A maker of short 1U rack servers needs a built-in power supply: a fixed 200 W unit with several outputs that sits in a rear corner of the chassis and feeds the motherboard and drives. An installer fits or exchanges it with a screwdriver, with the server shut down and its lid off. It runs day and night for years. The server's own fans move no air through this corner. Cooling air comes from inside the chassis and must leave through the rear wall, where the mains cord also plugs in.

The cord has an IEC 60320 C13 connector. The outputs end in a 20-way ATX motherboard plug, an 8-way EPS processor plug, a four-way drive plug and a SATA power plug. The chassis maker will punch the rear wall and floor to suit the supply's drawing, for M3 screws.

Volume is 50,000 a year. This is a middle-priced product: buyers compare prices, but a dead supply stops a server. The maker assembles and tests electronics, and buys from the usual suppliers of stampings, castings, mouldings, extrusions, machined parts, circuit boards, wound parts, cables and catalogue components.

| Need | Target or limit |
|---|---|
| Room, without harness | 41.5 mm high, 85 wide, 225 long |
| Mass | 1 kg at most |
| Mains | 100-240 V, 50/60 Hz, no selector; harmonics to IEC 61000-3-2 |
| Output | 200 W in all: 12 V 14 A, 5 V 7 A, 3.3 V 7 A, -12 V 0.3 A, 5 V standby 1.5 A |
| Loss at full load | 50 W at most |
| Hold-up after mains loss | 12 ms at least |
| Intake air | up to 35 °C |
| Force on mains connection | 60 N push, 50 N pull |
| Pull on harness | 50 N |
| Safety | 6.4 mm creepage from mains to outputs; earth path 0.1 ohm at most; no opening admits a 12 mm test finger |

**Design reasoning**

### What the limits mean

At 50 W loss and a 15 K air rise, the supply needs 50 / (1.2 × 1005 × 15) = 2.8 l/s, about 6 CFM. I expect nearer 35 W of loss, so 235 W from the mains: 2.35 A at 100 V.

Hold-up takes about 225 W × 12 ms = 2.7 J from a capacitor. The mechanical loads are the cord pushed in at 60 N and pulled at 50 N, and the harness pulled at 50 N. None of these may reach a solder joint.

### Fitting a fan under 41.5 mm

A 40 mm fan, 28 deep, gives 16 CFM free and 200 Pa shut off, which leaves some pressure at 6 CFM for the losses of a crowded case; the flow it reaches there is to be measured. It is also a common size. It stands 0.2 above the floor and rises through a window in the cover to 41.0 mm; the cover itself ends at 40.8.

The inlet stands upright beside the fan, so its flange takes 22.5 mm of width. Lying down it would take 30.5 and push the case from 76 to about 80 wide. That still fits the bay, but buys nothing.

| Choice | Taken | Alternative | Why it loses |
|---|---|---|---|
| Fan position | rear, beside the inlet | harness end | The inlet and its sleeved terminals need the first 28 mm anyway. A fan at the other end adds its own 28: about 235 long against 225 |
| Roof over the fan | window | closed cover | 0.8 + 40 + 0.8 = 41.6 mm, with no play |
| Mains stage | boost to 390 V | plain rectifier | The bus would be 141 V at 100 V mains. Falling to 100 V, 2.7 J needs about 550 µF, and the harmonics remain |
| Main converter | two-switch forward | one switch | One switch sees about twice 390 V; two are clamped to the bus, so 600 V parts serve |
| End walls | separate panels | folded up from the base | The inlet would be wired inside the case, and the earth nut, 25 mm from the rear, would be shut in behind it |

The fan's place has a price: its low-voltage leads cross the mains side. They run in a sleeve along the side wall as reinforced insulation.

### Air from the harness end to the rear

The front panel has 71 square holes of 4.2 mm, about 1,230 mm² open, so 2.8 l/s enters at about 2.3 m/s. Fifty 3 mm holes in one side wall feed the 12 V rectifiers' sink, the hotter of the two output sinks. Air then passes the main transformer and the primary sink and leaves through a grille of 4.5 mm holes.

The primary sink carries three transistors, the boost diode and the bridge: up to 13 W on low mains. Nine fins on a wide shelf, 52 mm long, give it about 135 cm². At an estimated 20 W/m²K it runs 13 / (0.0135 × 20) = 48 K above the air, so 83 °C in air of 35 °C. The output side warms that air first, by 15 W from the rectifiers and main transformer, and half the sink's own 13 W counts too. At 2.8 l/s, or 0.3 K/W, that adds about 6 K and makes about 90 °C. A 100 °C thermistor under one transistor's screw stops the converter if the fan stalls.

The sink's length is meant to keep that thermistor from stopping a sound supply on a hot day. Cut at 42 mm, just past its devices, the sink would have 110 cm², run 59 K above the air and reach 100 °C, the trip point itself. At 52 mm it stays about 10 K below, but at 16 W/m²K instead of 20 it too would trip.

Each secondary sink fills the height from board to cover and is screwed to both, so the cover also takes heat.

### Keeping mains away from the case

The board is 160 × 70, with mains at the rear and outputs at the front. The main transformer straddles the barrier with its pin rows 30 mm apart.

The primary sink is treated as live. Its foot screws hang to 1.8 mm above the steel floor and its fins stop 1.6 mm below the cover. A 0.4 mm polycarbonate liner under the board and up the walls, and a film inside the cover, insulate both gaps.

The earth lead has its own M4 screw, toothed washer and nut in the side wall. The case is bare zinc, so its joints conduct.

### Where the pulls go

A tongue 21 mm wide under the inlet sits in a notch in the floor. A 60 N push bears on 21 × 0.7 mm: 4 MPa. On a pull the rear panel bears on the chassis wall, to which two M3 screws hold it.

The harness passes a split bushing that squeezes a 13 mm bundle in a 12 mm bore. It sits in a notch in the front panel, with 3.6 mm of solid metal below it, and a tab of the cover shuts it in.

### Hold-up and rails

The bulk capacitor is 120 µF at 450 V. From 390 to 300 V it gives 3.7 J, or 16 ms at 225 W; a can 20% low gives 13 ms. But at 50 Hz the bus then ripples by 225 / (2π × 50 × 96 µF × 390) = 19 V, and from a trough of 380 V that can lasts only 11.6 ms: a miss, before ageing. The capacitor must be larger. At 300 V the 72:7 transformer still makes 12.5 V at a duty of 0.43.

Six 12 V wires, five 5 V, three 3.3 V and thirteen returns, all 18 AWG, share the current.

### Pieces made for 50,000 a year

| Pieces | Material | Process | What it asks |
|---|---|---|---|
| Base, cover, two end panels | galvanised steel DX51D, 0.8 | progressive die | one gauge, 1 mm inside bends, reliefs, threads in drawn collars |
| Primary and secondary sinks | aluminium 6063-T6 | extrude, saw, drill, tap | constant section, fins 1.4 thick |
| Liner, roof film | polycarbonate V0, 0.4 | steel-rule die; liner flaps folded hot | flat outlines |
| Main board, two control cards | FR4, 1.6 and 1.2 | etch, drill, place, solder | spacing between mains nets |
| Labels | polyester, 0.1 | steel-rule die | flat outlines |

The case weighs about 325 g. In 1.2 mm sheet it would gain some 160 g and take the supply past 1 kg.

Both secondary sinks are one part, alike either way up. Case screws have undercut heads 0.7 high that lie flush in 0.8 sheet, because the chassis floor and lid leave no room for heads.

Bought parts are the fan, C14 inlet, semiconductors, wound parts, capacitor, thermistors, headers, bushing, plugs, wire, sleeves, earth lug, ties, spacers, screws, nuts and washers.

### Order of assembly

1. Grease the power devices and screw them to their sinks, with leads held in a jig.
2. Fill the board, screw on sinks and spacers, and solder it with the harness.
3. Lay the liner in the base, lower the board and screw the spacers from below. The front spacers screw into the secondary sinks, so floor and cover take up the sinks' tolerance and the board is not bent.
4. On the bench, fit the inlet with its leads, and the fan, to the rear panel.
5. Fix the earth lug while the rear is open, then fit that panel and plug in mains and fan.
6. Fit the front panel, close the bushing round the harness and slide it in.
7. Fit the cover with its film, drive the screws, test and label.

### Check against the brief

| Target | Verdict |
|---|---|
| Room | Met: 41.0 high at the fan, 76 wide, 207.5 from inlet flange to fixing lip |
| Fitting by screwdriver | Met: four M3 screws, two in the rear wall and two in the lip |
| Mass | Not shown: 0.84 kg by estimate, and about 0.1 kg more for the harness wire, without the board's small parts; to be weighed |
| Mains range, harmonics | To be tested |
| Outputs | Chokes and wires are rated above the currents asked; regulation and full load to be tested |
| Loss | About 35 W estimated; to be tested |
| Hold-up | Missed: 11.6 ms calculated with a low capacitor at the ripple's trough; a larger one to be chosen and tested |
| Years of running | Not shown: life of fan bearing and bulk capacitor to be worked out at their working temperatures |
| 35 °C air | Not shown: primary sink at about 90 °C by estimate, 10 K below its thermistor's trip point; to be tested first, at full load on 100 V mains |
| Cord and harness forces | Tongue at 4 MPa; inlet catches, panels and bushing grip to be tested |
| Creepage | Transformer pins are clear; board artwork to be checked |
| Earth path | To be tested |
| Test finger | Met: largest air hole 4.5 mm square |
| Price | Not costed |

Weak spots still open: the bulk capacitor is too small for the hold-up; the primary sink runs hot, at about 90 °C by estimate, with only 10 K to its trip point, and needs more fin area or air if the test uses that up; there is one fan, and if it stalls the server stops; the fan's frame is exposed in the cover; and the harness is soldered in, so a damaged plug means a new supply. The buyer has yet to be asked whether one fan and a fixed harness will do.

design.py (build123d, millimetres) builds the pieces and their assembly, and ends with product, the parts list, where each made piece names the folder of its shop programs. Its other words: bodies: what moves as one, the first standing still; joins: how the copies of a body hold; joints: a tree, each at 0 in the pose drawn; cables: drawn only; order: each copy with the way it comes from, and how far; show: about six seconds of the product at work; part_of: the larger machine; in_place: wound, tied or threaded where it sits; yearly: how many are made in a year; spec: the ratings, loads, sizes and flows of such a product; tools: tool points with their payload. Part 1 of 2:

FILE: design.py
"""200 W multi-output supply for a 1U server. The fan end is at x = 0, the harness leaves toward +x."""
from math import hypot

from build123d import *


# Case
LENGTH, WIDTH, HEIGHT = 195, 76, 40.8
SHEET, BEND_R, RELIEF, CORNER_R = 0.8, 1, 1, 0.5  # gauge and bend radius
ROUND = SHEET + BEND_R
ROOF = HEIGHT - SHEET
FIT = 0.1  # play a side between cover, base and end panels, which the screws draw shut
BASE_HALF = WIDTH / 2 - SHEET - FIT
INSIDE_HALF = BASE_HALF - SHEET
PANEL_HALF = INSIDE_HALF - FIT
WALL_TOP = HEIGHT - ROUND
SKIRT = 12
LIP, LIP_R = 10, 2
LIP_HOLES = [(LENGTH + 4, y) for y in (-28, 28)]  # M3 screws into the chassis
M3, M4, M3_CORE, M3_CLEAR, COLLAR_H = 3, 4, 2.5, 3.4, 1
HEAD_RIM, HEAD_H, SEAT_H = 1, 0.7, 0.45  # small undercut 90 degree heads, which lie flush within the sheet
REAR_SCREW, FRONT_SCREW = (5.5, -20.5), (190.5, -6)
SINK_SCREW_X, SINK_Y = (129, 174.5), 24.5
TOP_SCREWS = [REAR_SCREW, FRONT_SCREW, *[(x, y) for x in SINK_SCREW_X for y in (-SINK_Y, SINK_Y)]]
SIDE_INSET, LOW_Z, HIGH_Z = 7, 11, 33.5
SIDE_X = (SIDE_INSET, LENGTH - SIDE_INSET)
FLANGE, EAR_W, EAR_L = 12, 8, 10  # flanges of the end panels
FACE_HALF = PANEL_HALF - ROUND - RELIEF
VENT, VENT_PITCH, VENT_R = 3, 4, 0.6
SIDE_VENTS = [(LENGTH - 26.5 - i * VENT_PITCH, LOW_Z + j * VENT_PITCH) for i in range(10) for j in range(5)]
EXIT_Y, EXIT_Z, EXIT_D, BUSHING_LIP = 15, 28, 16, 1.4
TAB_W, TAB_Z, TAB_PLAY = 21, EXIT_Z + EXIT_D / 2, 0.3
INTAKE, INTAKE_PITCH, INTAKE_Z = 4.2, 5.1, 4.1
EXIT_RIM = 13  # solid metal round the notch bears a pull on the harness
INTAKE_GRID = [(i * INTAKE_PITCH, INTAKE_Z + j * INTAKE_PITCH) for i in range(-6, 7) for j in range(7)]
END_VENTS = [(y, z) for y, z in INTAKE_GRID if max(abs(y - EXIT_Y), EXIT_Z - z) > EXIT_RIM]

# Fan: 40 mm frame, holes 32 apart
FAN, FAN_DEPTH, FAN_PITCH, FAN_BORE, FAN_HUB = 40, 28, 32, 38, 20
FAN_GAP = 0.2  # over the floor
FAN_Y, FAN_TOP = 10.5, SHEET + FAN_GAP + FAN
FAN_Z = FAN_TOP - FAN / 2
WINDOW_L, WINDOW_W = 30, FAN + 1
FAN_SCREWS = [(FAN_Y + i * FAN_PITCH / 2, FAN_Z + j * FAN_PITCH / 2) for i in (-1, 1) for j in (-1, 1)]
GRILLE, GRILLE_PITCH = 4.5, 5.5
GRILLE_HOLES = [(FAN_Y + i * GRILLE_PITCH, FAN_Z + j * GRILLE_PITCH) for i in range(-3, 4) for j in range(-3, 4) if hypot(i, j) < 3.5]
FAN_WIRE, SLEEVE_WALL = 1.2, 0.5  # the fan's leads cross the mains side in a sleeve, as reinforced insulation
SLEEVE_W, SLEEVE_H, SLEEVE_Z, SLEEVE_BEND = FAN_WIRE + 2 * SLEEVE_WALL, 2 * FAN_WIRE + 2 * SLEEVE_WALL, 37, 10

# IEC 60320 C14 inlet, upright beside the fan, and its earth screw
INLET_Y, INLET_Z, INLET_W, INLET_H, INLET_DEPTH, INLET_PLAY = -22, 17, 19.5, 27, 17, 0.3
INLET_PINS = {"L": (2, 7), "N": (2, -7), "PE": (-2, 0)}  # seen from outside with earth on top, live is on the left
TERMINAL_L, SHRINK_L = 6.5, 11  # solder tabs and their heat-shrink sleeves
CHASSIS_HOLES = [(REAR_SCREW[1] + side * 8.5, 36.4) for side in (-1, 1)]  # M3; heads 7 across clear the inlet's flange
TONGUE_W = 21  # under the inlet, it passes the push of the cord into a notch in the floor; the chassis wall takes the pull
NOTCH_W = TONGUE_W + 2 * CORNER_R
EARTH_X, EARTH_Z, LUG_L = 25, 12, 14

# Labels, left blank: length, width and corner radius, and their places
RATING_LABEL, RATING_AT = (88, 68, 1), (78, 0)
EFFICIENCY_LABEL, EFFICIENCY_AT = (20, 24, 3), (20.5, -22.5)
BARCODE_LABEL, BARCODE_AT = (36, 19, 0.5), (154.5, 1.5)
LABEL_T, DOT_D, DOTS = 0.1, 13, [(144.5, -16.5), (162.5, -16.5)]

# Board, insulation and heat sinks
POST_AF, POST_H, POST_STUD, POST_TAP = 5.5, 5, 6, 4  # hexagon spacers M3
BOARD_X, BOARD_L, BOARD_W, BOARD_T, BOARD_Z, BOARD_HOLE = 112, 160, 70, 1.6, SHEET + POST_H, 3.2
DECK, WASHER_D, SCREW_PAD, PAN_REACH = BOARD_Z + BOARD_T, 6, 6.8, 8.8
# The front spacers screw into the secondary sinks, so floor and cover take up the sinks' tolerance and the board is not bent
POSTS = [(x, side * y) for x, y in ((37, 29), (SINK_SCREW_X[1], SINK_Y)) for side in (-1, 1)]
FILM, FILM_X, FLAP_L, LINER_L, FLAP_TOP, LINER_HOLE = 0.4, 31, 92, 162, ROOF - 0.4, 7
ROOF_FILM = (FLAP_L, BOARD_W, 1)
SLEEVE_RUN = [(x, y, SLEEVE_Z) for x, y in ((FILM_X - 1, -4), *[(x, SLEEVE_W / 2 + FILM - INSIDE_HALF) for x in (42, 117)])]
SPINE, FIN, FIN_L, FIN_PITCH, FIN_R, SINK_FINS = 6, 1.4, 7, 5.6, 0.5, 6
SINK_X, SINK_L, SINK_H = sum(SINK_SCREW_X) / 2, 54.5, ROOF - DECK
DEVICE_Z, TAP_DEPTH, DRILL_DEPTH = SINK_H / 2, 8.5, 10.5
COMB_X, COMB_Y, COMB_L, COMB_H, COMB_PITCH, COMB_FINS = 72, -6, 52, 31, 4, 9
COMB_SPINE, FOOT_H = 8.6, 2  # the narrower foot keeps 2.5 from the devices' pads
SHELF_Y, SHELF_Z, SHELF_T = -5.5, 21, 2  # the shelf reaches out into the air that passes beside the main transformer
COMB_SCREW_X = (63, 91)
SINK_FEET = [*[(x, COMB_Y) for x in COMB_SCREW_X], *TOP_SCREWS[2:4]]
TAB_T, BRIDGE_T, SENSOR_T, SENSOR_L = 2.7, 3.5, 0.5, 10
CARD_W, CARD_H, CARD_T, HEADER_PITCH, HEADER_PIN = {"J4": 24, "J5": 28}, 29, 1.2, 2, 2.8
WIRE_PLUGS = {"fan": (5.7, 4, 7.5), "mains": (11.8, 7.8, 13)}  # XH and VH housings: width, thickness, height

# Leaded parts that are pieces of their own: lead diameter, and leads in the order of their numbers
LEADS = {
    "TO-220": (0.9, [(-2.54, -2.8), (0, -6.8), (2.54, -2.8)]),
    "bridge": (1.35, [(x * 5.08, -2.3) for x in (-1.5, -0.5, 0.5, 1.5)]),  # GBU: flat leads, in holes of 1.6
    "mains choke": (0.7, [(x, y) for y in (5, -5) for x in (-3.5, 3.5)]),
    "boost choke": (0.9, [(x, y) for y in (-6, 6) for x in (-4.5, 4.5)]),  # the last two only anchor it
    "output choke": (1.5, [(x, y) for y in (-8, 8, 0) for x in (-4, 4)]),
    "small choke": (1.2, [(-3, 5), (3, 5)]),
    "reactor": (1.2, [(0, 3), (0, -3)]),
    "main": (1.2, [(-15, 7.5), (-15, -7.5), *[(15, y) for y in (-12.5, -7.5, -2.5, 2.5, 7.5, 12.5)]]),
    "standby": (0.6, [(-7, -6.5), (-7, -1.5), (-7, 3.5), (-7, 6.5), (7, 4), (7, -4)]),
    "gate": (0.6, [(-2.5, 3.5), (2.5, 3.5), (-2.5, -3.5), (2.5, -3.5)]),
    "bulk": (1.75, [(0, -5), (0, 5)]),
    "fan": (0.7, [(-1.25, 0), (1.25, 0)]),
    "mains": (1.45, [(-3.96, 0), (3.96, 0)]),
    **{f"header {n}": (0.5, [((i - (n - 1) / 2) * HEADER_PITCH, -3 - j * HEADER_PITCH) for i in range(n) for j in range(2)]) for n in (6, 8)},
}
LEAD_PLAY, LEAD_L = 0.25, BOARD_T + 1.2
COMB_FAR, COMB_NEAR, SINK_FACE = COMB_Y + COMB_SPINE / 2, COMB_Y - COMB_SPINE / 2, SINK_Y - SPINE / 2
PARTS = {  # reference: leads, x, y, angle
    "Q1": ("TO-220", 62, COMB_FAR, 180), "D2": ("TO-220", 74, COMB_FAR, 180), "Q2": ("TO-220", 86, COMB_FAR, 180),
    "Q3": ("TO-220", 91, COMB_NEAR, 0), "D1": ("bridge", 68, COMB_NEAR, 0),
    "D3": ("TO-220", 141, -SINK_FACE, 180), "D4": ("TO-220", 153, -SINK_FACE, 180),
    "D5": ("TO-220", 141, SINK_FACE, 0), "D6": ("TO-220", 153, SINK_FACE, 0),
    "L1": ("mains choke", 52, -25.5, 90), "L2": ("mains choke", 68.5, -25.5, 90), "L3": ("boost choke", 55, 21, 0),
    "L4": ("output choke", 148.5, 0, 0), "L5": ("small choke", 161, 7, 0), "L6": ("reactor", 138, 6.5, 0),
    "T1": ("main", 117, 0, 0), "T2": ("standby", 106, 26, 0), "T3": ("gate", 93.5, 11.5, 0), "C1": ("bulk", 75, 20, 0),
    "J1": ("mains", 38, -14, 270), "J3": ("fan", 121, -26.3, 90), "J4": ("header 6", 94, -31, 180), "J5": ("header 8", 174, -17, 180),
}
DEVICES = [ref for ref, part in PARTS.items() if part[0] in ("TO-220", "bridge")]
CARD_HOLES = {ref: [(x, -y - 1) for x, y in LEADS[PARTS[ref][0]][1]] for ref in CARD_W}

# Wire pads on the board; the harness has four wire diameters or more to turn into the bushing
WIRE_D, WIRE_HOLE, PAD_X, PAD_Y, PAD_PITCH = 2, 1.4, 178.5, -8, 3
PAD_GRID = {"12V": [(i, j) for j in (0, 1, 2) for i in (0, 1)], "-12V": [(0, 3)], "PG": [(2, -1)], "PSON": [(2, 0)], "5VSB": [(1, 10)],
            "GND": [*[(2, j) for j in range(1, 11)], (1, 8), (1, 9), (0, 9)], "3V3": [(0, 7), (1, 7), (0, 8)], "5V": [(1, 3), (0, 4), (1, 4), (0, 5), (1, 5)]}
WIRE_PADS = [(rail, PAD_X + i * PAD_PITCH, PAD_Y + j * PAD_PITCH) for rail, pads in PAD_GRID.items() for i, j in pads]
SENSOR_WIRE, SENSOR_HOLE = 0.9, 0.8
SENSORS = {"Q3": (0, [(105.3, -26.3), (103, -26.3)]), "D4": (90, [(160.5, -14.8), (163, -14.8)])}  # thermistors under these devices' screws: angle, pads

# Harness: ATX and EPS plugs at 4.2 pitch, drive plug at 5.08, SATA power with three contacts a wire
COLOURS = {"12V": "#e2b93b", "5V": "#c8283c", "3V3": "#e87a4a", "GND": "black", "-12V": "#2f55a0", "5VSB": "#4b3590", "PSON": "#3c8c46",
           "PG": "#d0d0d0", "FAN": "#c8283c", "L": "brown", "N": "blue", "PE": "green"}
PITCH, PLUG_BODY, PLUG_T, TOWER, TOWER_L, DRIVE_PITCH, SATA_PITCH = 4.2, 10, 9.6, 3.7, 9.6, 5.08, 3.81
LATCH_X, LATCH_Z = 7, PLUG_T / 2 + 2.4
MAIN_WAYS = "3V3 3V3 GND 5V GND 5V GND PG 5VSB 12V 3V3 -12V GND PSON GND GND GND - 5V 5V".split()
CPU_WAYS, DRIVE_WAYS = ["GND"] * 4 + ["12V"] * 4, ["12V", "GND", "GND", "5V"]
MAIN_AT = Pos(178, 106, 15) * Rot(Z=228) * Rot(X=180)
CPU_AT = Pos(151, 124.5, 12) * Rot(Z=180) * Rot(X=55)
DRIVE_AT = Pos(87, 201, 4) * Rot(Z=67)
SATA_AT = Pos(168.5, 155.5, 3.5) * Rot(Z=-5)
BUNDLE_D, BRANCH_D, TIE_T, GRIP_D = 13, 5, 1, 12
# Stations of a run of wires: x, y, z, heading, twist, spread; single wires keep their place in the bundle
TRUNK = [(LENGTH - 2, EXIT_Y, EXIT_Z, 0, -40, 1), (LENGTH + 4, EXIT_Y, EXIT_Z, 0, -40, 1), (222, 19, 20, -3, -25, 1.6), (247, 13, 11, -10, 0, 1),
         (274, 12, 9, 15, 40, 1.9), (290, 30, 9, 80, 60, 2.4), (278, 56, 9, 145, 30, 1.4), (243, 71, 10, 158, -10, 1), (205, 93, 13, 142, -50, 1)]
CPU_RUN = [(193, 108, 21, 132, 0, 1), (174, 124, 18, 160, 0, 1)]
FOLD = [(222, 69, 4, 200, 0, 1), (212, 62, 3.5, 270, 0, 1), (222, 58, 3.5, 5, 0, 1), (239.5, 63, 7, -15, 0, 1), (258, 47, 3.5, -20, 0, 1),
        (263, 51, 4, 110, 0, 1), (240, 63, 12, 160, 0, 1), (205, 79, 3, 150, 0, 1), (188, 96, 2.5, 115, 0, 1), (172, 131, 2.5, 125, 0, 1)]
BRANCH = [(146, 155, 5, 155, 0, 1), (116, 166, 3, 155, 0, 1), (92, 182, 3, 135, 0, 1.5)]

UP = (Align.CENTER, Align.CENTER, Align.MIN)
DOWN = (Align.CENTER, Align.CENTER, Align.MAX)
AHEAD = (Align.MIN, Align.CENTER, Align.CENTER)
TOP = Plane.XY.offset(HEIGHT)


def side_plane(x, y, z):
    """On a side wall, facing outward."""
    return Plane((x, y, z), z_dir=(0, y, 0))


BASE_SEATS = [side_plane(x, side * BASE_HALF, LOW_Z) for x in SIDE_X for side in (-1, 1)] + [Plane((x, y, 0), z_dir=(0, 0, -1)) for x, y in POSTS]


def folded(plane, corners, length, thick=SHEET, radius=BEND_R):
    """Sheet bent through the corners of its middle line."""
    with BuildPart() as sheet:
        with BuildSketch(plane):
            with BuildLine():
                FilletPolyline(corners, radius=radius + thick / 2)
            trace(line_width=thick)
        extrude(amount=length, dir=plane.z_dir)
    return sheet.part


def seat_sizes(d):
    """Hole and mouth of the countersink for a screw of diameter d."""
    return d + 2 * (HEAD_RIM - SEAT_H), d + 2 * HEAD_RIM


def countersink(d=M3):
    """Its cutter; the sheet's face is z = 0."""
    hole, mouth = seat_sizes(d)
    with BuildPart() as cutter:
        Cone(hole / 2, mouth / 2, SEAT_H, align=DOWN)
        Cylinder(hole / 2, SHEET, align=DOWN)
    return cutter.part


def make_base():
    y = BASE_HALF - SHEET / 2
    with BuildPart() as base:
        add(folded(Plane.YZ, [(-y, WALL_TOP), (-y, SHEET / 2), (y, SHEET / 2), (y, WALL_TOP)], LENGTH))
        with BuildSketch():
            with Locations((LENGTH + (LIP + RELIEF) / 2, 0)):
                lip = Rectangle(LIP - RELIEF, 2 * BASE_HALF)
            fillet(lip.vertices().group_by(Axis.X)[-1], LIP_R)
            with Locations((LENGTH + RELIEF / 2, 0)):
                Rectangle(RELIEF, 2 * (BASE_HALF - ROUND - RELIEF))
        extrude(amount=SHEET)
        with BuildSketch():
            with Locations((0, INLET_Y)):
                RectangleRounded(2 * SHEET, NOTCH_W, CORNER_R)
        extrude(amount=SHEET, mode=Mode.SUBTRACT)
        with Locations(LIP_HOLES):
            Hole(M3_CLEAR / 2)
        with Locations(BASE_SEATS):
            add(countersink(), mode=Mode.SUBTRACT)
        with Locations(side_plane(EARTH_X, -BASE_HALF, EARTH_Z)):
            add(countersink(M4), mode=Mode.SUBTRACT)
        with Locations([side_plane(x, BASE_HALF, HIGH_Z) for x in SIDE_X]):
            Hole(M3_CLEAR / 2, WIDTH)
        with BuildSketch(Plane.XZ.offset(INSIDE_HALF)):
            with Locations(SIDE_VENTS):
                RectangleRounded(VENT, VENT, VENT_R)
        extrude(amount=SHEET, mode=Mode.SUBTRACT)
    return base.part


def make_cover():
    y, z, x = (WIDTH - SHEET) / 2, HEIGHT - SHEET / 2, LENGTH - SHEET / 2
    root = LENGTH - ROUND - CORNER_R
    with BuildPart() as cover:
        add(folded(Plane.YZ, [(-y, HEIGHT - SKIRT), (-y, z), (y, z), (y, HEIGHT - SKIRT)], LENGTH))
        with BuildSketch(TOP):
            with Locations((0, FAN_Y)):
                RectangleRounded(2 * WINDOW_L, WINDOW_W, CORNER_R)
            with Locations((LENGTH, EXIT_Y)):
                RectangleRounded(2 * (LENGTH - root), TAB_W + 2 * RELIEF, CORNER_R)
        extrude(amount=-SHEET, mode=Mode.SUBTRACT)
        add(folded(Plane.XZ.offset(-EXIT_Y - TAB_W / 2), [(root, z), (x, z), (x, TAB_Z)], TAB_W))  # shuts the bushing in
        with Locations([(x, y, HEIGHT) for x, y in TOP_SCREWS], [side_plane(x, side * WIDTH / 2, HIGH_Z) for x in SIDE_X for side in (-1, 1)]):
            add(countersink(), mode=Mode.SUBTRACT)
    return cover.part


def end_panel(ear, more_threads=()):
    """A wall at x = 0 with two side flanges and an ear under the cover, all toward +x, and their tapped collars."""
    y, z, root = PANEL_HALF - SHEET / 2, ROOF - SHEET / 2, ROOF - ROUND - CORNER_R
    threads = [Plane((SIDE_INSET, side * PANEL_HALF, at), z_dir=(0, -side, 0)) for side in (-1, 1) for at in (LOW_Z, HIGH_Z)]
    threads += [Plane((*ear, ROOF), z_dir=(0, 0, -1)), *[Plane((0, *at), z_dir=(1, 0, 0)) for at in more_threads]]
    with BuildPart() as panel:
        add(folded(Plane.XY.offset(ROUND), [(FLANGE, -y), (SHEET / 2, -y), (SHEET / 2, y), (FLANGE, y)], WALL_TOP - ROUND))
        with BuildSketch(Plane.YZ):
            with Locations((0, (SHEET + ROOF) / 2)):
                Rectangle(2 * FACE_HALF, ROOF - SHEET)
        extrude(amount=SHEET)
        with BuildSketch(Plane.YZ):
            with Locations((ear[1], ROOF)):
                RectangleRounded(EAR_W + 2 * RELIEF, 2 * (ROOF - root), CORNER_R)
        extrude(amount=SHEET, mode=Mode.SUBTRACT)
        add(folded(Plane.XZ.offset(-ear[1] - EAR_W / 2), [(SHEET / 2, root), (SHEET / 2, z), (EAR_L, z)], EAR_W))
        with Locations(threads):
            Cylinder((M3 + SHEET) / 2, SHEET + COLLAR_H, align=UP)
            Cylinder(M3 / 2, SHEET + COLLAR_H, align=UP, mode=Mode.SUBTRACT)
    return panel.part


def make_fan_panel():
    with BuildPart() as panel:
        add(end_panel(REAR_SCREW, CHASSIS_HOLES))
        with Locations((0, FAN_Y, ROOF)):
            Box(SHEET, FAN, 2 * (FAN_TOP - ROOF), align=AHEAD)
        with Locations((0, INLET_Y, SHEET)):
            Box(SHEET, TONGUE_W, 2 * (SHEET - FIT), align=AHEAD)
        with BuildSketch(Plane.YZ):
            with Locations(GRILLE_HOLES):
                RectangleRounded(GRILLE, GRILLE, VENT_R)
            with Locations((INLET_Y, INLET_Z)):
                RectangleRounded(INLET_W + INLET_PLAY, INLET_H + INLET_PLAY, VENT_R)
        extrude(amount=SHEET, mode=Mode.SUBTRACT)
        with Locations([Plane((0, *at), z_dir=(-1, 0, 0)) for at in FAN_SCREWS]):
            add(countersink(M4), mode=Mode.SUBTRACT)
    return panel.part


def make_vent_panel():
    """Its outer face is x = 0, its flanges point to -x."""
    with BuildPart() as panel:
        add(end_panel((LENGTH - FRONT_SCREW[0], -FRONT_SCREW[1])), rotation=(0, 0, 180))
        with BuildSketch(Plane.YZ):
            with Locations(END_VENTS):
                RectangleRounded(INTAKE, INTAKE, VENT_R)
            with Locations((EXIT_Y, ROOF)):
                SlotCenterToCenter(2 * (ROOF - EXIT_Z), EXIT_D, rotation=90)
                Rectangle(TAB_W + 2 * TAB_PLAY, 2 * (ROOF - TAB_Z + TAB_PLAY))
        extrude(amount=-SHEET, mode=Mode.SUBTRACT)
    return panel.part


def make_liner():
    y, z = INSIDE_HALF - FILM / 2, SHEET + FILM / 2
    with BuildPart() as liner:
        add(folded(Plane.YZ.offset(FILM_X), [(-y, FLAP_TOP), (-y, z), (y, z), (y, FLAP_TOP)], FLAP_L, FILM, BEND_R - FILM))
        with Locations((FILM_X, 0, z)):
            Box(LINER_L, BOARD_W - 1, FILM, align=AHEAD)
        with Locations(POSTS):
            Hole(LINER_HOLE / 2)
    return liner.part


def film(length, width, radius, thick):
    with BuildPart() as piece:
        with BuildSketch():
            RectangleRounded(length, width, radius)
        extrude(amount=thick)
    return piece.part


def make_roof_film():
    return film(*ROOF_FILM, FILM)


def make_rating_label():
    return film(*RATING_LABEL, LABEL_T)


def make_efficiency_label():
    return film(*EFFICIENCY_LABEL, LABEL_T)


def make_barcode_label():
    return film(*BARCODE_LABEL, LABEL_T)


def make_test_label():
    with BuildPart() as label:
        Cylinder(DOT_D / 2, LABEL_T, align=UP)
    return label.part


def sink_section():
    """Corners (y, z) of the secondary sink: a spine with fins on one side, alike either way up."""
    root, tip, corners = SPINE / 2, SPINE / 2 + FIN_L, []
    for z in (SINK_H / 2 + (i - (SINK_FINS - 1) / 2) * FIN_PITCH for i in range(SINK_FINS)):
        corners += [(root, z - FIN / 2), (tip, z - FIN / 2), (tip, z + FIN / 2), (root, z + FIN / 2)]
    return [(-root, 0), (root, 0), *corners, (root, SINK_H), (-root, SINK_H)]

def comb_section():
    """Corners of the primary sink: a foot and a spine under a shelf of upright fins."""
    floor, corners = SHELF_Z + SHELF_T, []
    for y in (SHELF_Y + ((COMB_FINS - 1) / 2 - i) * COMB_PITCH for i in range(COMB_FINS)):
        corners += [(y + FIN / 2, floor), (y + FIN / 2, COMB_H), (y - FIN / 2, COMB_H), (y - FIN / 2, floor)]
    side = [(SPINE / 2, 0), (SPINE / 2, FOOT_H), (COMB_SPINE / 2, FOOT_H), (COMB_SPINE / 2, SHELF_Z)]
    return [*side, (corners[0][0], SHELF_Z), *corners[1:-1], (corners[-1][0], SHELF_Z), *[(-y, z) for y, z in reversed(side)]]

SINK_TAPS = (SPINE, [PARTS[ref][1] - SINK_X for ref in ("D5", "D6")], [(x - SINK_X, z) for x in SINK_SCREW_X for z in (0, SINK_H)])
COMB_TAPS = (COMB_SPINE, [PARTS[ref][1] - COMB_X for ref in ("Q1", "D2", "Q2", "Q3", "D1")], [(x - COMB_X, 0) for x in COMB_SCREW_X])


def heat_sink(section, length, spine, across, upright):
    with BuildPart() as sink:
        with BuildSketch(Plane.YZ) as profile:
            Polygon(section, align=None)
            fillet(profile.vertices(), FIN_R)
        extrude(amount=length / 2, both=True)
        with Locations([side_plane(x, -spine / 2, DEVICE_Z) for x in across]):
            Hole(M3 / 2, spine)
        with Locations([Plane((x, 0, z), z_dir=(0, 0, 1 if z else -1)) for x, z in upright]):
            Cylinder(M3 / 2, TAP_DEPTH, align=DOWN, mode=Mode.SUBTRACT)
            Cylinder(M3_CORE / 2, DRILL_DEPTH, align=DOWN, mode=Mode.SUBTRACT)
    return sink.part


def make_secondary_sink():
    return heat_sink(sink_section(), SINK_L, *SINK_TAPS)


def make_primary_sink():
    return heat_sink(comb_section(), COMB_L, *COMB_TAPS)


def on_board(ref):
    _, x, y, angle = PARTS[ref]
    return Pos(x, y, DECK) * Rot(Z=angle)


def lead_holes(ref):
    """Where a part's leads pass through the board: x, y, diameter."""
    d, leads = LEADS[PARTS[ref][0]]
    return [(*tuple((on_board(ref) * Pos(lead)).position)[:2], d + LEAD_PLAY) for lead in leads]


def make_main_board():
    holes = [hole for ref in PARTS for hole in lead_holes(ref)] + [(x, y, BOARD_HOLE) for x, y in POSTS + SINK_FEET]
    holes += [(x, y, WIRE_HOLE) for _, x, y in WIRE_PADS] + [(x, y, SENSOR_HOLE) for _, pads in SENSORS.values() for x, y in pads]
    with BuildPart() as board:
        with BuildSketch():
            with Locations((BOARD_X, 0)):
                Rectangle(BOARD_L, BOARD_W)
            for d in {hole[2] for hole in holes}:
                with Locations([hole[:2] for hole in holes if hole[2] == d]):
                    Circle(d / 2, mode=Mode.SUBTRACT)
        extrude(amount=BOARD_T)
    return board.part


def make_card(ref):
    with BuildPart() as card:
        Box(CARD_W[ref], CARD_H, CARD_T, align=(Align.CENTER, Align.MIN, Align.MIN))
        with Locations(CARD_HOLES[ref]):
            Hole((LEADS[PARTS[ref][0]][0] + LEAD_PLAY) / 2)
    return card.part


# Bought parts

def leads(kind, top=0.5):
    d, places = LEADS[kind]
    return [Pos(x, y, -LEAD_L) * Solid.make_cylinder(d / 2, LEAD_L + top) for x, y in places]


def make_to220():
    """Fully moulded TO-220; its back is y = 0. The middle lead is formed forward for creepage."""
    with BuildPart() as device:
        with Locations((0, 0, DEVICE_Z - 12.6)):
            Box(10.2, TAB_T, 15.9, align=(Align.CENTER, Align.MAX, Align.MIN))
            Box(10.2, 4.7, 9.2, align=(Align.CENTER, Align.MAX, Align.MIN))
        with Locations(side_plane(0, -TAB_T, DEVICE_Z)):
            Hole(BOARD_HOLE / 2, TAB_T)
        with Locations((0, -4.8, 3.6)):
            Box(1.2, 5.2, 0.6)
        add(leads("TO-220", 3.8))
    return device.part


def make_bridge():
    with BuildPart() as bridge:
        with Locations((0, 0, 2)):
            Box(22, BRIDGE_T, 18.5, align=(Align.CENTER, Align.MAX, Align.MIN))
        chamfer(bridge.edges().filter_by(Axis.Y).group_by(Axis.Z)[-1].sort_by(Axis.X)[0], 3)
        with Locations(side_plane(0, -BRIDGE_T, DEVICE_Z)):
            Hole(BOARD_HOLE / 2, BRIDGE_T)
        with Locations([(x, y, 2) for x, y in LEADS["bridge"][1]]):
            Box(1.2, 0.5, 2 + LEAD_L, align=DOWN)
    return bridge.part


def make_choke(kind, d, width):
    """A wound ring, upright on its base plate."""
    with BuildPart() as choke:
        with BuildSketch(Plane.XY.offset(d / 2 + 1)):
            with Locations((0, d * 0.34)):
                RectangleRounded(width, d * 0.32, d * 0.12)
        revolve(axis=Axis((0, 0, d / 2 + 1), (1, 0, 0)))
        Box(width, d * 0.8, 1.5, align=UP)
        add(leads(kind))
    return choke.part


def make_transformer(kind, length, width, height):
    """A ferrite frame round a taped winding, on the bobbin's foot."""
    with BuildPart() as transformer:
        Box(length, width, height * 0.12, align=UP)
        Box(length * 0.6, width, height, align=UP)
        with Locations((0, 0, height * 0.25)):
            Box(length, width * 0.8, height * 0.6, align=UP, mode=Mode.SUBTRACT)
            Cylinder(width * 0.41, height * 0.6, align=UP)
        add(leads(kind))
    return transformer.part


def make_bulk_capacitor():
    with BuildPart() as can:
        Cylinder(11, 25, align=UP)
        fillet(can.edges().filter_by(GeomType.CIRCLE), 1)
        add(leads("bulk"))
    return can.part


def make_header(ref):
    """Right-angle pin header, two rows at 2.0; the card's face lies on y = 0."""
    d, places = LEADS[PARTS[ref][0]]
    with BuildPart() as header:
        with Locations((0, 0, 1)):
            Box(len(places) / 2 * HEADER_PITCH, 2, 2 * HEADER_PITCH, align=(Align.CENTER, Align.MAX, Align.MIN))
        for (x, y), (_, z) in zip(places, CARD_HOLES[ref]):
            with BuildLine():
                pin = FilletPolyline((x, y, -LEAD_L), (x, y, z), (x, HEADER_PIN, z), radius=0.6)
            with BuildSketch(Plane((x, y, -LEAD_L))):
                Circle(d / 2)
            sweep(path=pin)
    return header.part


def make_wafer(kind):
    """Shrouded two-way header, with a window for its plug's barb."""
    width, thick, height = WIRE_PLUGS[kind]
    with BuildPart() as header:
        Box(width + 1.7, thick + 1.8, height - 0.5, align=UP)
        with Locations((0, 0, 2)):
            Box(width + 0.2, thick + 0.2, height, align=UP, mode=Mode.SUBTRACT)
            Box(4, thick, 2.6, align=(Align.CENTER, Align.MIN, Align.MIN), mode=Mode.SUBTRACT)
        add(leads(kind, height - 1.5))
    return header.part


def make_wire_plug(kind):
    (width, thick, height), (d, ways) = WIRE_PLUGS[kind], LEADS[kind]
    with BuildPart() as plug:
        Box(width, thick, height, align=UP)
        with BuildSketch(Plane.YZ):
            with Locations((thick / 2, 0.5)):
                Polygon((0, 0), (0.5, 2), (0, 2), align=None)
        extrude(amount=1.8, both=True)
        with Locations(ways):
            Hole(d / 2 + 0.3)
    return plug.part


def make_sensor():
    """Thermistor potted in a ring lug."""
    with BuildPart() as sensor:
        add(ring(WASHER_D, BOARD_HOLE, SENSOR_T))
        with Locations((2, 0, SENSOR_T / 2)):
            Box(4, 3, SENSOR_T, align=AHEAD)
        with Locations(Plane((SENSOR_L / 2, 0, 1.7), z_dir=(1, 0, 0))):
            Cylinder(1.6, SENSOR_L / 2, align=UP)
    return sensor.part


def make_fan_sleeve():
    """It lies flat round the two leads, and against the liner."""
    with BuildPart() as sleeve:
        with BuildLine():
            run = FilletPolyline(SLEEVE_RUN, radius=SLEEVE_BEND)
        with BuildSketch(Plane(run @ 0, x_dir=(0, 0, 1), z_dir=run % 0)):
            SlotOverall(SLEEVE_H, SLEEVE_W)
            SlotOverall(2 * FAN_WIRE, FAN_WIRE, mode=Mode.SUBTRACT)
        sweep(path=run)
    return sleeve.part


def make_terminal_sleeve():
    """Shrunk onto a tab of the inlet and its wire."""
    with BuildPart() as sleeve:
        with BuildSketch(Plane.YZ):
            RectangleRounded(5, 3, 0.5)
            Rectangle(3.9, 1.9, mode=Mode.SUBTRACT)
        extrude(amount=SHRINK_L)
    return sleeve.part


def make_fan_frame():
    """The outlet face is z = 0."""
    with BuildPart() as frame:
        with BuildSketch(Plane.XY, Plane.XY.offset(FAN_DEPTH - 4)):
            RectangleRounded(FAN, FAN, 2)
        extrude(amount=4)
        with BuildSketch():
            Circle(FAN / 2 + 1)
            Rectangle(FAN, FAN, mode=Mode.INTERSECT)
            with GridLocations(FAN_PITCH, FAN_PITCH, 2, 2):
                Circle(3.5)
        extrude(amount=FAN_DEPTH)
        Hole(FAN_BORE / 2)
        with GridLocations(FAN_PITCH, FAN_PITCH, 2, 2):
            Hole(3.5 / 2)
        with BuildSketch():
            Circle(FAN_HUB / 2)
            with PolarLocations(14.5, 4, 45):
                Rectangle(10, 1.5)
        extrude(amount=3)
        Cylinder(4, 20, align=UP)
    return frame.part


def make_fan_rotor():
    with BuildPart() as rotor:
        with BuildSketch(Plane.XY.offset(8)):
            with PolarLocations(13.9, 5):
                Rectangle(9, 1.6)
        for root in rotor.pending_faces:
            add(Solid.extrude_linear_with_rotation(root, (0, 0, 0), (0, 0, 16), 55))
        with Locations((0, 0, 4)):
            Cylinder(FAN_HUB / 2, 22, align=UP)
        fillet(rotor.edges().group_by(Axis.Z)[-1], 1.5)
        Cylinder(4.1, 20.1, align=UP, mode=Mode.SUBTRACT)
    return rotor.part


def make_inlet():
    """C14: recess 24.25 x 16.3, pins 2 x 4 and 14 apart, earth 4 off and 3 longer. The panel's face is x = 0."""
    with BuildPart() as inlet:
        with BuildSketch(Plane.YZ):
            RectangleRounded(INLET_W + 3, INLET_H + 3.5, 2)
        extrude(amount=-2.5)
        with BuildSketch(Plane.YZ):
            RectangleRounded(INLET_W, INLET_H, 1)
        extrude(amount=INLET_DEPTH)
        with BuildSketch(Plane.YZ.offset(-2.5)) as recess:
            Rectangle(16.3, 24.25)
            chamfer(recess.vertices().group_by(Axis.X)[0], 4.5)
        extrude(amount=18, mode=Mode.SUBTRACT)
        for name, (y, z) in INLET_PINS.items():
            reach = 15 if name == "PE" else 12
            with Locations((15.5 - reach, y, z)):
                Box(reach + 1.5 + TERMINAL_L, 4, 2, align=AHEAD)
        with BuildSketch(Plane.XZ):
            Polygon((SHEET, INLET_H / 2), (6, INLET_H / 2), (SHEET, INLET_H / 2 + 0.8), align=None)
            mirror(about=Plane.XZ)
        extrude(amount=3, both=True)
    return inlet.part


def make_bushing():
    """Its halves clamp the bundle as they go into the notch, and the square top keeps it from turning. The panel's outer face is x = 0."""
    half = EXIT_D / 2 - FIT / 2
    with BuildPart() as bushing:
        with BuildSketch(Plane.YZ.offset(-SHEET / 2)) as neck:
            Circle(half)
            Rectangle(2 * half, half, align=(Align.CENTER, Align.MIN))
        extrude(amount=SHEET / 2 + FIT, both=True)
        with BuildSketch(Plane.YZ.offset(FIT), Plane.YZ.offset(-SHEET - FIT - BUSHING_LIP)):
            offset(neck.sketch_local, BUSHING_LIP)
        extrude(amount=BUSHING_LIP)
        Cylinder(GRIP_D / 2, EXIT_D, rotation=(0, 90, 0), mode=Mode.SUBTRACT)
    return bushing.part


def cross_recess(top):
    with BuildPart() as cutter:
        with Locations((0, 0, top)):
            Cone(0.5, 1.6, 1.7, align=DOWN)
        with BuildSketch():
            Rectangle(4, 0.8)
            Rectangle(0.8, 4)
        extrude(amount=3, both=True, mode=Mode.INTERSECT)
    return cutter.part


def make_flush_screw(d, length):
    """The sheet's face is z = 0."""
    with BuildPart() as screw:
        Cone(d / 2 + HEAD_RIM - HEAD_H, d / 2 + HEAD_RIM, HEAD_H, align=DOWN)
        Cylinder(d / 2, length, align=DOWN)
        add(cross_recess(0), mode=Mode.SUBTRACT)
    return screw.part


def make_pan_screw():
    """M3x10 with captive spring and plain washers, JIS B 1188; the plain washer bears on z = 0."""
    with BuildPart() as screw:
        Cylinder(2.75, 3.2, align=UP)
        fillet(screw.edges().sort_by(Axis.Z)[-1], 1.2)
        Cylinder(WASHER_D / 2, 0.5, align=UP)
        Cylinder(M3 / 2, PAN_REACH, align=DOWN)
        add(cross_recess(3.2), mode=Mode.SUBTRACT)
    return screw.part


def ring(outside, bore, height):
    with BuildPart() as piece:
        Cylinder(outside / 2, height, align=UP)
        Hole(bore / 2)
    return piece.part


def hexagon(across, bore, height):
    with BuildPart() as piece:
        with BuildSketch():
            RegularPolygon(across / 2, 6, major_radius=False)
            Circle(bore / 2, mode=Mode.SUBTRACT)
        extrude(amount=height)
    return piece.part


def make_spacer():
    with BuildPart() as spacer:
        add(hexagon(POST_AF, M3, POST_H))
        with Locations((0, 0, POST_TAP)):
            Cylinder(M3 / 2, POST_H + POST_STUD - POST_TAP, align=UP)
    return spacer.part


def make_board_nut():
    """M3, on its captive toothed washer."""
    with BuildPart() as nut:
        add(hexagon(POST_AF, M3, 3))
        add(ring(6.5, M3, 0.6))
    return nut.part


def make_lug():
    with BuildPart() as lug:
        add(ring(8, 4.3, 0.8))
        with Locations((3, 0, 0.4)):
            Box(5, 3.4, 0.8, align=AHEAD)
        with Locations(Plane((7, 0, 1.8), z_dir=(1, 0, 0))):
            add(ring(3.6, WIRE_D, LUG_L - 7))
    return lug.part


def cavities(count):
    """(y, z) of the ways of a two-row plug, by number. Seen from the wires with the latch (+z) on top, way 1 is at the lower right."""
    return [((i - (count / 2 - 1) / 2) * PITCH, z) for z in (-PITCH / 2, PITCH / 2) for i in range(count // 2)]


def make_latching_plug(count):
    """ATX or EPS plug. Wires enter at x = 0; every other pair of towers is bevelled as a key."""
    width = count / 2 * PITCH + 1.2
    with BuildPart() as plug:
        Box(PLUG_BODY, width, PLUG_T, align=AHEAD)
        Box(1.2, width + 1.6, PLUG_T, align=AHEAD)
        with BuildSketch(Plane.YZ.offset(PLUG_BODY)):
            for n, at in enumerate(cavities(count)):
                with BuildSketch(mode=Mode.PRIVATE) as tower:
                    Rectangle(TOWER, TOWER)
                    if (n % (count // 2) % 4 in (1, 2)) == (at[1] < 0):
                        chamfer(tower.vertices().group_by(Axis.Y)[0], 0.9)
                with Locations(at):
                    add(tower.sketch)
                    Rectangle(2.2, 2.2, mode=Mode.SUBTRACT)
        extrude(amount=TOWER_L)
        with BuildSketch(Plane.YZ):
            with Locations(cavities(count)):
                Rectangle(3.4, 3.4)
        extrude(amount=PLUG_BODY - 2, mode=Mode.SUBTRACT)
        with BuildSketch(Plane.XZ):  # rocking latch: thumb tail, post, and a hook with its lead-in
            with Locations((LATCH_X, LATCH_Z)):
                Polygon((-8, 0.8), (-0.4, 0), (-0.4, -2.4), (0.4, -2.4), (0.4, 0), (6, 0), (6, -2.2), (6.8, -2.2), (10, 0.4), (10, 1.4), (-5, 1.8), (-8, 2.6), align=None)
        extrude(amount=2, both=True)
    return plug.part


DRIVE_CAVITIES = [((1.5 - i) * DRIVE_PITCH, 0) for i in range(4)]
SATA_CAVITIES = [(i * SATA_PITCH, 0) for i in (-2, -1, 1, 0, 2)]  # in the order of DRIVE_WAYS: 5 V lies between the returns, 3.3 V stays empty


def make_drive_plug():
    with BuildPart() as plug:
        with BuildSketch(Plane.YZ) as nose:
            Rectangle(21, 6.4)
            chamfer(nose.vertices().group_by(Axis.Y)[0], 1.5)
        extrude(amount=21)
        Box(11, 23, 8, align=AHEAD)
        with BuildSketch():  # finger ears
            Polygon((0, -14), (2, -14), (4.5, -11.5), (4.5, 11.5), (2, 14), (0, 14), align=None)
        extrude(amount=2, both=True)
        with Locations([Plane((0, y, z), z_dir=(1, 0, 0)) for y, z in DRIVE_CAVITIES]):
            Cylinder(2.2, 9, align=UP, mode=Mode.SUBTRACT)
        with Locations([Plane((21, y, z), z_dir=(-1, 0, 0)) for y, z in DRIVE_CAVITIES]):
            Cylinder(1.1, 10, align=UP, mode=Mode.SUBTRACT)
    return plug.part


def make_sata_plug():
    with BuildPart() as plug:
        Box(11, 24, 7, align=AHEAD)
        Box(19, 22.8, 4.4, align=AHEAD)
        with Locations((0, -12, 0)):
            Box(19, 1.6, 2.2, align=AHEAD)  # guide rib
        with BuildSketch(Plane.YZ.offset(19)):  # L-shaped slot
            Rectangle(20.6, 1.3)
            with Locations((9.7, 0.6)):
                Rectangle(1.2, 2.5)
        extrude(amount=-6, mode=Mode.SUBTRACT)
        with Locations([(0, y, z) for y, z in SATA_CAVITIES]):
            Box(8, 2.8, 3, align=AHEAD, mode=Mode.SUBTRACT)
        with Locations([(3, y, 3) for y, _ in SATA_CAVITIES]):  # windows for the contacts' barbs
            Box(6.5, 2, 2, align=AHEAD, mode=Mode.SUBTRACT)
    return plug.part


def make_tie(width, height, band):
    """Round wires that run along x; its head is on +y."""
    with BuildPart() as tie:
        with BuildSketch(Plane.YZ):
            RectangleRounded(width + 2 * TIE_T, height + 2 * TIE_T, height / 2 + TIE_T - 0.1)
            RectangleRounded(width, height, height / 2 - 0.1, mode=Mode.SUBTRACT)
        extrude(amount=band / 2, both=True)
        with Locations((0, width / 2 + band / 2 + 0.3, 0)):
            Box(band + 1.8, band + 0.4, band + 1)
            Box(band, TIE_T, band + 1, mode=Mode.SUBTRACT)
    return tie.part


# Wiring

def station(x, y, z, heading, *_):
    return Pos(x, y, z) * Rot(Z=heading)


def point(place, x=0, y=0, z=0, way=1):
    """A point of a wire, which runs along the x axis of its place."""
    return ["case", tuple((place * Pos(x, y, z)).position), tuple(place.x_axis.direction * way)]


def follow(run, slot, way=1):
    """The points of the wire that lies at slot (y, z) in a run."""
    turned = [Vector(0, *slot).rotate(Axis.X, -twist) for *_, twist, _ in run]
    return [point(station(*at), 0, v.Y * at[5], v.Z, way) for at, v in zip(run, turned)][::way]


def wire(rail, points, d=WIRE_D):
    return {"d": d, "finish": f"{COLOURS[rail]} plastic", "through": points}


def pad_point(x, y, way=1):
    return ["case", (x, y, DECK), (0, 0, way)]


def harness():
    honeycomb = [((i + j % 2 / 2) * WIRE_D, j * WIRE_D * 0.87) for j in range(3, -4, -1) for i in range(-3, 4)]
    slots = [slot for slot in honeycomb if hypot(*slot) < (BUNDLE_D - WIRE_D) / 2]
    free = [(rail, [pad_point(x, y), *follow(TRUNK, slot)]) for (rail, x, y), slot in zip(WIRE_PADS, slots)]
    take = lambda rail: free.pop([r for r, _ in free].index(rail))[1]
    wires = []
    for rail, (y, z) in zip(CPU_WAYS, cavities(8)):
        wires.append(wire(rail, take(rail) + follow(CPU_RUN, (-z, y / 2)) + [point(CPU_AT, -3, y, z), point(CPU_AT, PLUG_BODY - 2, y, z)]))
    for rail, (y, z) in zip(MAIN_WAYS, cavities(20)):
        if rail != "-":
            wires.append(wire(rail, take(rail) + [point(MAIN_AT, -1, y, z), point(MAIN_AT, PLUG_BODY - 2, y, z)]))
    for rail, (y, _), (sata_y, _), (a, b) in zip(DRIVE_WAYS, DRIVE_CAVITIES, SATA_CAVITIES, [(1, 1), (1, -1), (-1, -1), (-1, 1)]):
        crimp = lambda z, way: [point(DRIVE_AT, -2, y, z, way), point(DRIVE_AT, 9, y, z, way)][::way]
        wires.append(wire(rail, take(rail)[:-1] + follow(FOLD, (a, b)) + follow(BRANCH, (a + 2, b)) + crimp(-1, 1)))
        wires.append(wire(rail, crimp(1, -1) + follow(BRANCH, (a - 2, b), -1) + [point(SATA_AT, -1, sata_y), point(SATA_AT, 8, sata_y)]))
    return wires


def plug_point(ref, way, above=0):
    """In a contact of a plug on the board, or above it, heading down."""
    kind = PARTS[ref][0]
    return point(on_board(ref) * Pos(*LEADS[kind][1][way], WIRE_PLUGS[kind][2] + above) * Rot(Y=90))

def inner_wires():
    """Mains, earth, fan and thermistor leads."""
    tab = {name: [point(at, x) for x in (TERMINAL_L, SHRINK_L)] for name, at in TERMINALS.items()}
    wires = [wire(rail, [*tab[rail], *rise, plug_point("J1", way, 6), plug_point("J1", way)])
             for way, (rail, rise) in enumerate((("L", []), ("N", [["case", (31, -20, 24), (0, 0, 1)]])))]
    loop = [["case", (30, -26, 26), (0, 0, 1)], ["case", (22, -20, 34), (-1, 0, 0)], ["case", (20, -30, 35), (1, -1, 0)]]
    wires.append(wire("PE", [*tab["PE"], *loop, point(LUG_AT, LUG_L, 0, 1.8, -1), point(LUG_AT, 8, 0, 1.8, -1)]))
    sleeve = FilletPolyline(SLEEVE_RUN, radius=SLEEVE_BEND).edges()
    for way, rail in enumerate(("FAN", "GND")):
        run = [["case", tuple(edge @ end + (0, 0, (way - 0.5) * FAN_WIRE)), tuple(edge % end)] for edge, end in [(sleeve[0], 0), *[(edge, 1) for edge in sleeve]]]
        hub = point(Pos(SHEET + FAN_DEPTH - 2, -1.5, run[0][1][2]))
        wires.append(wire(rail, [hub, *run, plug_point("J3", way, 8), plug_point("J3", way)], FAN_WIRE))
    for ref, (_, pads) in SENSORS.items():
        for way, (x, y) in enumerate(pads):
            lug = point(SENSOR_AT[ref], SENSOR_L, (way - 0.5) * SENSOR_WIRE, 1.7)
            wires.append(wire("GND", [lug, ["case", (x, y, DECK + DEVICE_Z - 3), (0, 0, -1)], pad_point(x, y, -1)], SENSOR_WIRE))
    return wires


FAN_AT = Plane((SHEET, FAN_Y, FAN_Z), x_dir=(0, 1, 0), z_dir=(1, 0, 0)).location
TERMINALS = {name: Pos(INLET_DEPTH, INLET_Y + y, INLET_Z + z) for name, (y, z) in INLET_PINS.items()}

EARTH_AT = Plane((EARTH_X, -INSIDE_HALF, EARTH_Z), x_dir=(0, 0, 1), z_dir=(0, 1, 0)).location
LUG_AT = EARTH_AT * Pos(Z=0.5)
UPRIGHT = Pos(Y=CARD_T) * Rot(X=90)
TABS = {ref: on_board(ref) * Pos(0, -BRIDGE_T if ref == "D1" else -TAB_T, DEVICE_Z) * Rot(X=90) for ref in DEVICES}
SENSOR_AT = {ref: TABS[ref] * Rot(Z=angle) for ref, (angle, _) in SENSORS.items()}

if __name__ == "__main__":
    case_screw, sink_screw, fan_screw, pan_screw = make_flush_screw(M3, 4), make_flush_screw(M3, 8), make_flush_screw(M4, 10), make_pan_screw()
    spacer, board_nut, sink, to220, sensor = make_spacer(), make_board_nut(), make_secondary_sink(), make_to220(), make_sensor()
    mains_choke, terminal_sleeve, dot = make_choke("mains choke", 16, 9), make_terminal_sleeve(), make_test_label()
    tie, loop_tie = make_tie(BUNDLE_D, BUNDLE_D, 3.5), make_tie(BRANCH_D, BRANCH_D, 2.5)
    assembly = Compound(children=[
        make_base(),  # Base-1
        make_cover(),  # Cover-1
        make_fan_panel(),  # Fan panel-1
        Pos(X=LENGTH) * make_vent_panel(),  # Vent panel-1
        *[seat * case_screw for seat in BASE_SEATS],  # Base screw
        *[side_plane(x, side * WIDTH / 2, HIGH_Z) * case_screw for x in SIDE_X for side in (-1, 1)],  # Cover screw
        *[Pos(x, y, HEIGHT) * case_screw for x, y in TOP_SCREWS[:2]],  # Cover screw
        *[Pos(x, y, HEIGHT) * sink_screw for x, y in TOP_SCREWS[2:]],  # Sink screw
        *[Pos(x, y, SHEET) * spacer for x, y in POSTS],  # Spacer
        make_liner(),  # Liner-1
        Pos(FILM_X + FLAP_L / 2, 0, ROOF - FILM) * make_roof_film(),  # Roof film-1
        Pos(Z=BOARD_Z) * make_main_board(),  # Main board-1
        *[Pos(x, y, DECK) * board_nut for x, y in POSTS[:2]],  # Board nut
        Pos(COMB_X, COMB_Y, DECK) * make_primary_sink(),  # Primary sink-1
        Pos(SINK_X, -SINK_Y, ROOF) * Rot(X=180) * sink,  # Secondary sink-1
        Pos(SINK_X, SINK_Y, DECK) * sink,  # Secondary sink-2
        *[Pos(x, y, BOARD_Z) * Rot(X=180) * pan_screw for x, y in SINK_FEET],  # Foot screw
        *[on_board(ref) * to220 for ref in ("Q1", "Q2", "Q3")],  # MOSFET
        on_board("D2") * to220,  # Boost diode-1
        *[on_board(ref) * to220 for ref in ("D3", "D4", "D5", "D6")],  # Rectifier
        on_board("D1") * make_bridge(),  # Bridge-1
        SENSOR_AT["Q3"] * sensor,  # Heat sensor-1
        SENSOR_AT["D4"] * sensor,  # Fan sensor-1
        *[TABS[ref] * Pos(Z=SENSOR_T if ref in SENSORS else 0) * pan_screw for ref in DEVICES],  # Device screw
        *[on_board(ref) * mains_choke for ref in ("L1", "L2")],  # Mains choke
        on_board("L3") * make_choke("boost choke", 26, 14),  # Boost choke-1
        on_board("L4") * make_choke("output choke", 25, 14),  # Output choke-1
        on_board("L5") * make_choke("small choke", 17, 9),  # Small choke-1
        on_board("L6") * make_choke("reactor", 11, 6),  # Reactor-1
        on_board("T1") * make_transformer("main", 34, 32, 28),  # Main transformer-1
        on_board("T2") * make_transformer("standby", 18, 17, 17),  # Standby transformer-1
        on_board("T3") * make_transformer("gate", 10, 10, 11),  # Gate transformer-1
        on_board("C1") * make_bulk_capacitor(),  # Bulk capacitor-1
        on_board("J4") * make_header("J4"),  # PWM header-1
        on_board("J5") * make_header("J5"),  # Supervisor header-1
        on_board("J4") * UPRIGHT * make_card("J4"),  # PWM card-1
        on_board("J5") * UPRIGHT * make_card("J5"),  # Supervisor card-1
        on_board("J1") * make_wafer("mains"),  # Mains header-1
        on_board("J1") * Pos(Z=2) * make_wire_plug("mains"),  # Mains plug-1
        on_board("J3") * make_wafer("fan"),  # Fan header-1
        on_board("J3") * Pos(Z=2) * make_wire_plug("fan"),  # Fan plug-1
        make_fan_sleeve(),  # Fan sleeve-1
        FAN_AT * make_fan_frame(),  # Fan frame-1
        FAN_AT * make_fan_rotor(),  # Fan rotor-1
        *[Plane((0, *at), z_dir=(-1, 0, 0)) * fan_screw for at in FAN_SCREWS],  # Fan screw
        Pos(0, INLET_Y, INLET_Z) * make_inlet(),  # Inlet-1
        *[at * terminal_sleeve for at in TERMINALS.values()],  # Terminal sleeve
        side_plane(EARTH_X, -BASE_HALF, EARTH_Z) * make_flush_screw(M4, 8),  # Earth screw-1
        EARTH_AT * ring(8, 4.3, 0.5),  # Toothed washer-1
        LUG_AT * make_lug(),  # Earth lug-1
        LUG_AT * Pos(Z=0.8) * hexagon(7, M4, 3.2),  # Earth nut-1
        Pos(LENGTH, EXIT_Y, EXIT_Z) * make_bushing(),  # Bushing-1
        MAIN_AT * make_latching_plug(20),  # Main plug-1
        CPU_AT * make_latching_plug(8),  # Processor plug-1
        DRIVE_AT * make_drive_plug(),  # Drive plug-1
        SATA_AT * make_sata_plug(),  # SATA plug-1
        station(*TRUNK[3]) * Rot(X=180) * tie,  # Tie-1
        station(*TRUNK[8]) * tie,  # Tie-2
        station(*TRUNK[7]) * Pos(Y=3) * make_tie(BUNDLE_D + 6, BUNDLE_D, 3.5),  # Fold tie-1
        station(*BRANCH[0]) * make_tie(9, BRANCH_D, 2.5),  # Branch tie-1
        *[station(*FOLD[n]) * loop_tie for n in (2, 4)],  # Loop tie
        Pos(*RATING_AT, HEIGHT) * make_rating_label(),  # Rating label-1
        Pos(*EFFICIENCY_AT, HEIGHT) * make_efficiency_label(),  # Efficiency label-1
        Pos(*BARCODE_AT, HEIGHT) * make_barcode_label(),  # Barcode label-1
        *[Pos(x, y, HEIGHT) * dot for x, y in DOTS],  # Test label
    ])


def copies(name, last, first=1):
    return [f"{name}-{n}" for n in range(first, last + 1)]


def made(name, material, finish):
    return {name: {"folder": name.lower().replace(" ", "_"), "material": material, "finish": finish}}


def bought(name, what, finish, **more):
    return {name: {"bought": what, "finish": finish, **more}}


def thread(male, d, start, end, pitch=0.5):
    return {"male": male, "d": d, "pitch": pitch, "from": [0, 0, start], "to": [0, 0, end]}


def steel(name, what, *threads):
    return bought(name, what, "zinc steel", material="steel", threads=list(threads))


def flush(name, what, d, length, pitch):
    return steel(name, f"undercut countersunk cross screw {what}, head {d + 2 * HEAD_RIM} x {HEAD_H}", thread(True, d, -HEAD_H, -length, pitch))


def pan(name):
    return steel(name, "pan head cross screw M3x10 with captive spring washer and plain washer 6", thread(True, M3, 0, -PAN_REACH))


def put(names, way=(0, 0, 1), travel=45):
    return {"put": [names] if isinstance(names, str) else names, "from": way, "travel": travel}


def devices_on(refs, parts, way, sensor=None):
    """Greased devices go onto one face of a sink; a jig holds their leads square while they are screwed down."""
    screws = [f"Device screw-{DEVICES.index(ref) + 1}" for ref in refs]
    return [put(names, way, 30) for names in (parts, sensor, screws) if names]


STEEL, NEAR, FAR, REAR, BELOW = "galvanised steel DX51D", (0, -1, 0), (0, 1, 0), (-1, 0, 0), (0, 0, -1)
FAN_UNIT = "fan 40 x 28 12 V 2.4 W 16 CFM 200 Pa"
LEADED = [*copies("Mains choke", 2), "Boost choke-1", "Output choke-1", "Small choke-1", "Reactor-1",
          "Main transformer-1", "Standby transformer-1", "Gate transformer-1", "Bulk capacitor-1", "Mains header-1", "Fan header-1"]
STICKERS = ["Rating label-1", "Efficiency label-1", "Barcode label-1", *copies("Test label", 2)]
product = {
    "name": "1U 200 W server power supply",
    "yearly": 50000,
    "pieces": {
        **made("Base", STEEL, "zinc steel"), **made("Cover", STEEL, "zinc steel"),
        **made("Fan panel", STEEL, "zinc steel"), **made("Vent panel", STEEL, "zinc steel"),
        **made("Liner", "PC V0", "black plastic"), **made("Roof film", "PC V0", "black plastic"),
        **made("Primary sink", "aluminium 6063-T6", "aluminium"), **made("Secondary sink", "aluminium 6063-T6", "aluminium"),
        **made("Main board", "FR4", "green plastic"), **made("PWM card", "FR4", "green plastic"), **made("Supervisor card", "FR4", "green plastic"),
        **made("Rating label", "PET", "white plastic"), **made("Efficiency label", "PET", "white plastic"),
        **made("Barcode label", "PET", "white plastic"), **made("Test label", "PET", "white plastic"),
        **flush("Base screw", "M3x4", M3, 4, 0.5), **flush("Cover screw", "M3x4", M3, 4, 0.5), **flush("Sink screw", "M3x8", M3, 8, 0.5),
        **flush("Earth screw", "M4x8", M4, 8, 0.7), **flush("Fan screw", "4x10, thread-forming", M4, 10, -1.4),
        **pan("Foot screw"), **pan("Device screw"), "Earth nut": {"bought": "ISO4032 M4"},
        **steel("Spacer", "hexagon spacer M3 x 5, male and female", thread(False, M3, POST_TAP, 0), thread(True, M3, POST_H, POST_H + POST_STUD)),
        **steel("Board nut", "nut M3 with captive toothed washer", thread(False, M3, 0, 3)),
        **bought("Toothed washer", "toothed lock washer DIN 6798 M4", "zinc steel", material="steel"),
        **bought("Earth lug", "crimp ring terminal M4", "tin", material="copper"),
        **bought("MOSFET", "MOSFET TO-220F 600 V 13 A, 2 W loss", "black plastic", grams=2),  # the mean: Q1 reaches 4 W on low mains
        **bought("Boost diode", "ultrafast diode TO-220F 600 V 8 A, 1 W loss", "black plastic", grams=2),
        **bought("Rectifier", "dual Schottky diode TO-220F 60 V 30 A, 3 W loss", "black plastic", grams=2),  # the mean: D4 reaches 6 W
        **bought("Bridge", "bridge rectifier GBU 600 V 8 A, 4 W loss", "black plastic", grams=4),
        **bought("Mains choke", "common-mode choke 2 x 6 mH 4 A", "copper", grams=8),
        **bought("Boost choke", "ring choke 1 mH 4 A", "copper", grams=38),
        **bought("Output choke", "coupled ring choke 25 uH 16 A, 21:9:21 turns", "copper", grams=36),
        **bought("Small choke", "ring choke 22 uH 8 A", "copper", grams=10),
        **bought("Reactor", "saturable reactor 8 A", "copper", grams=3),
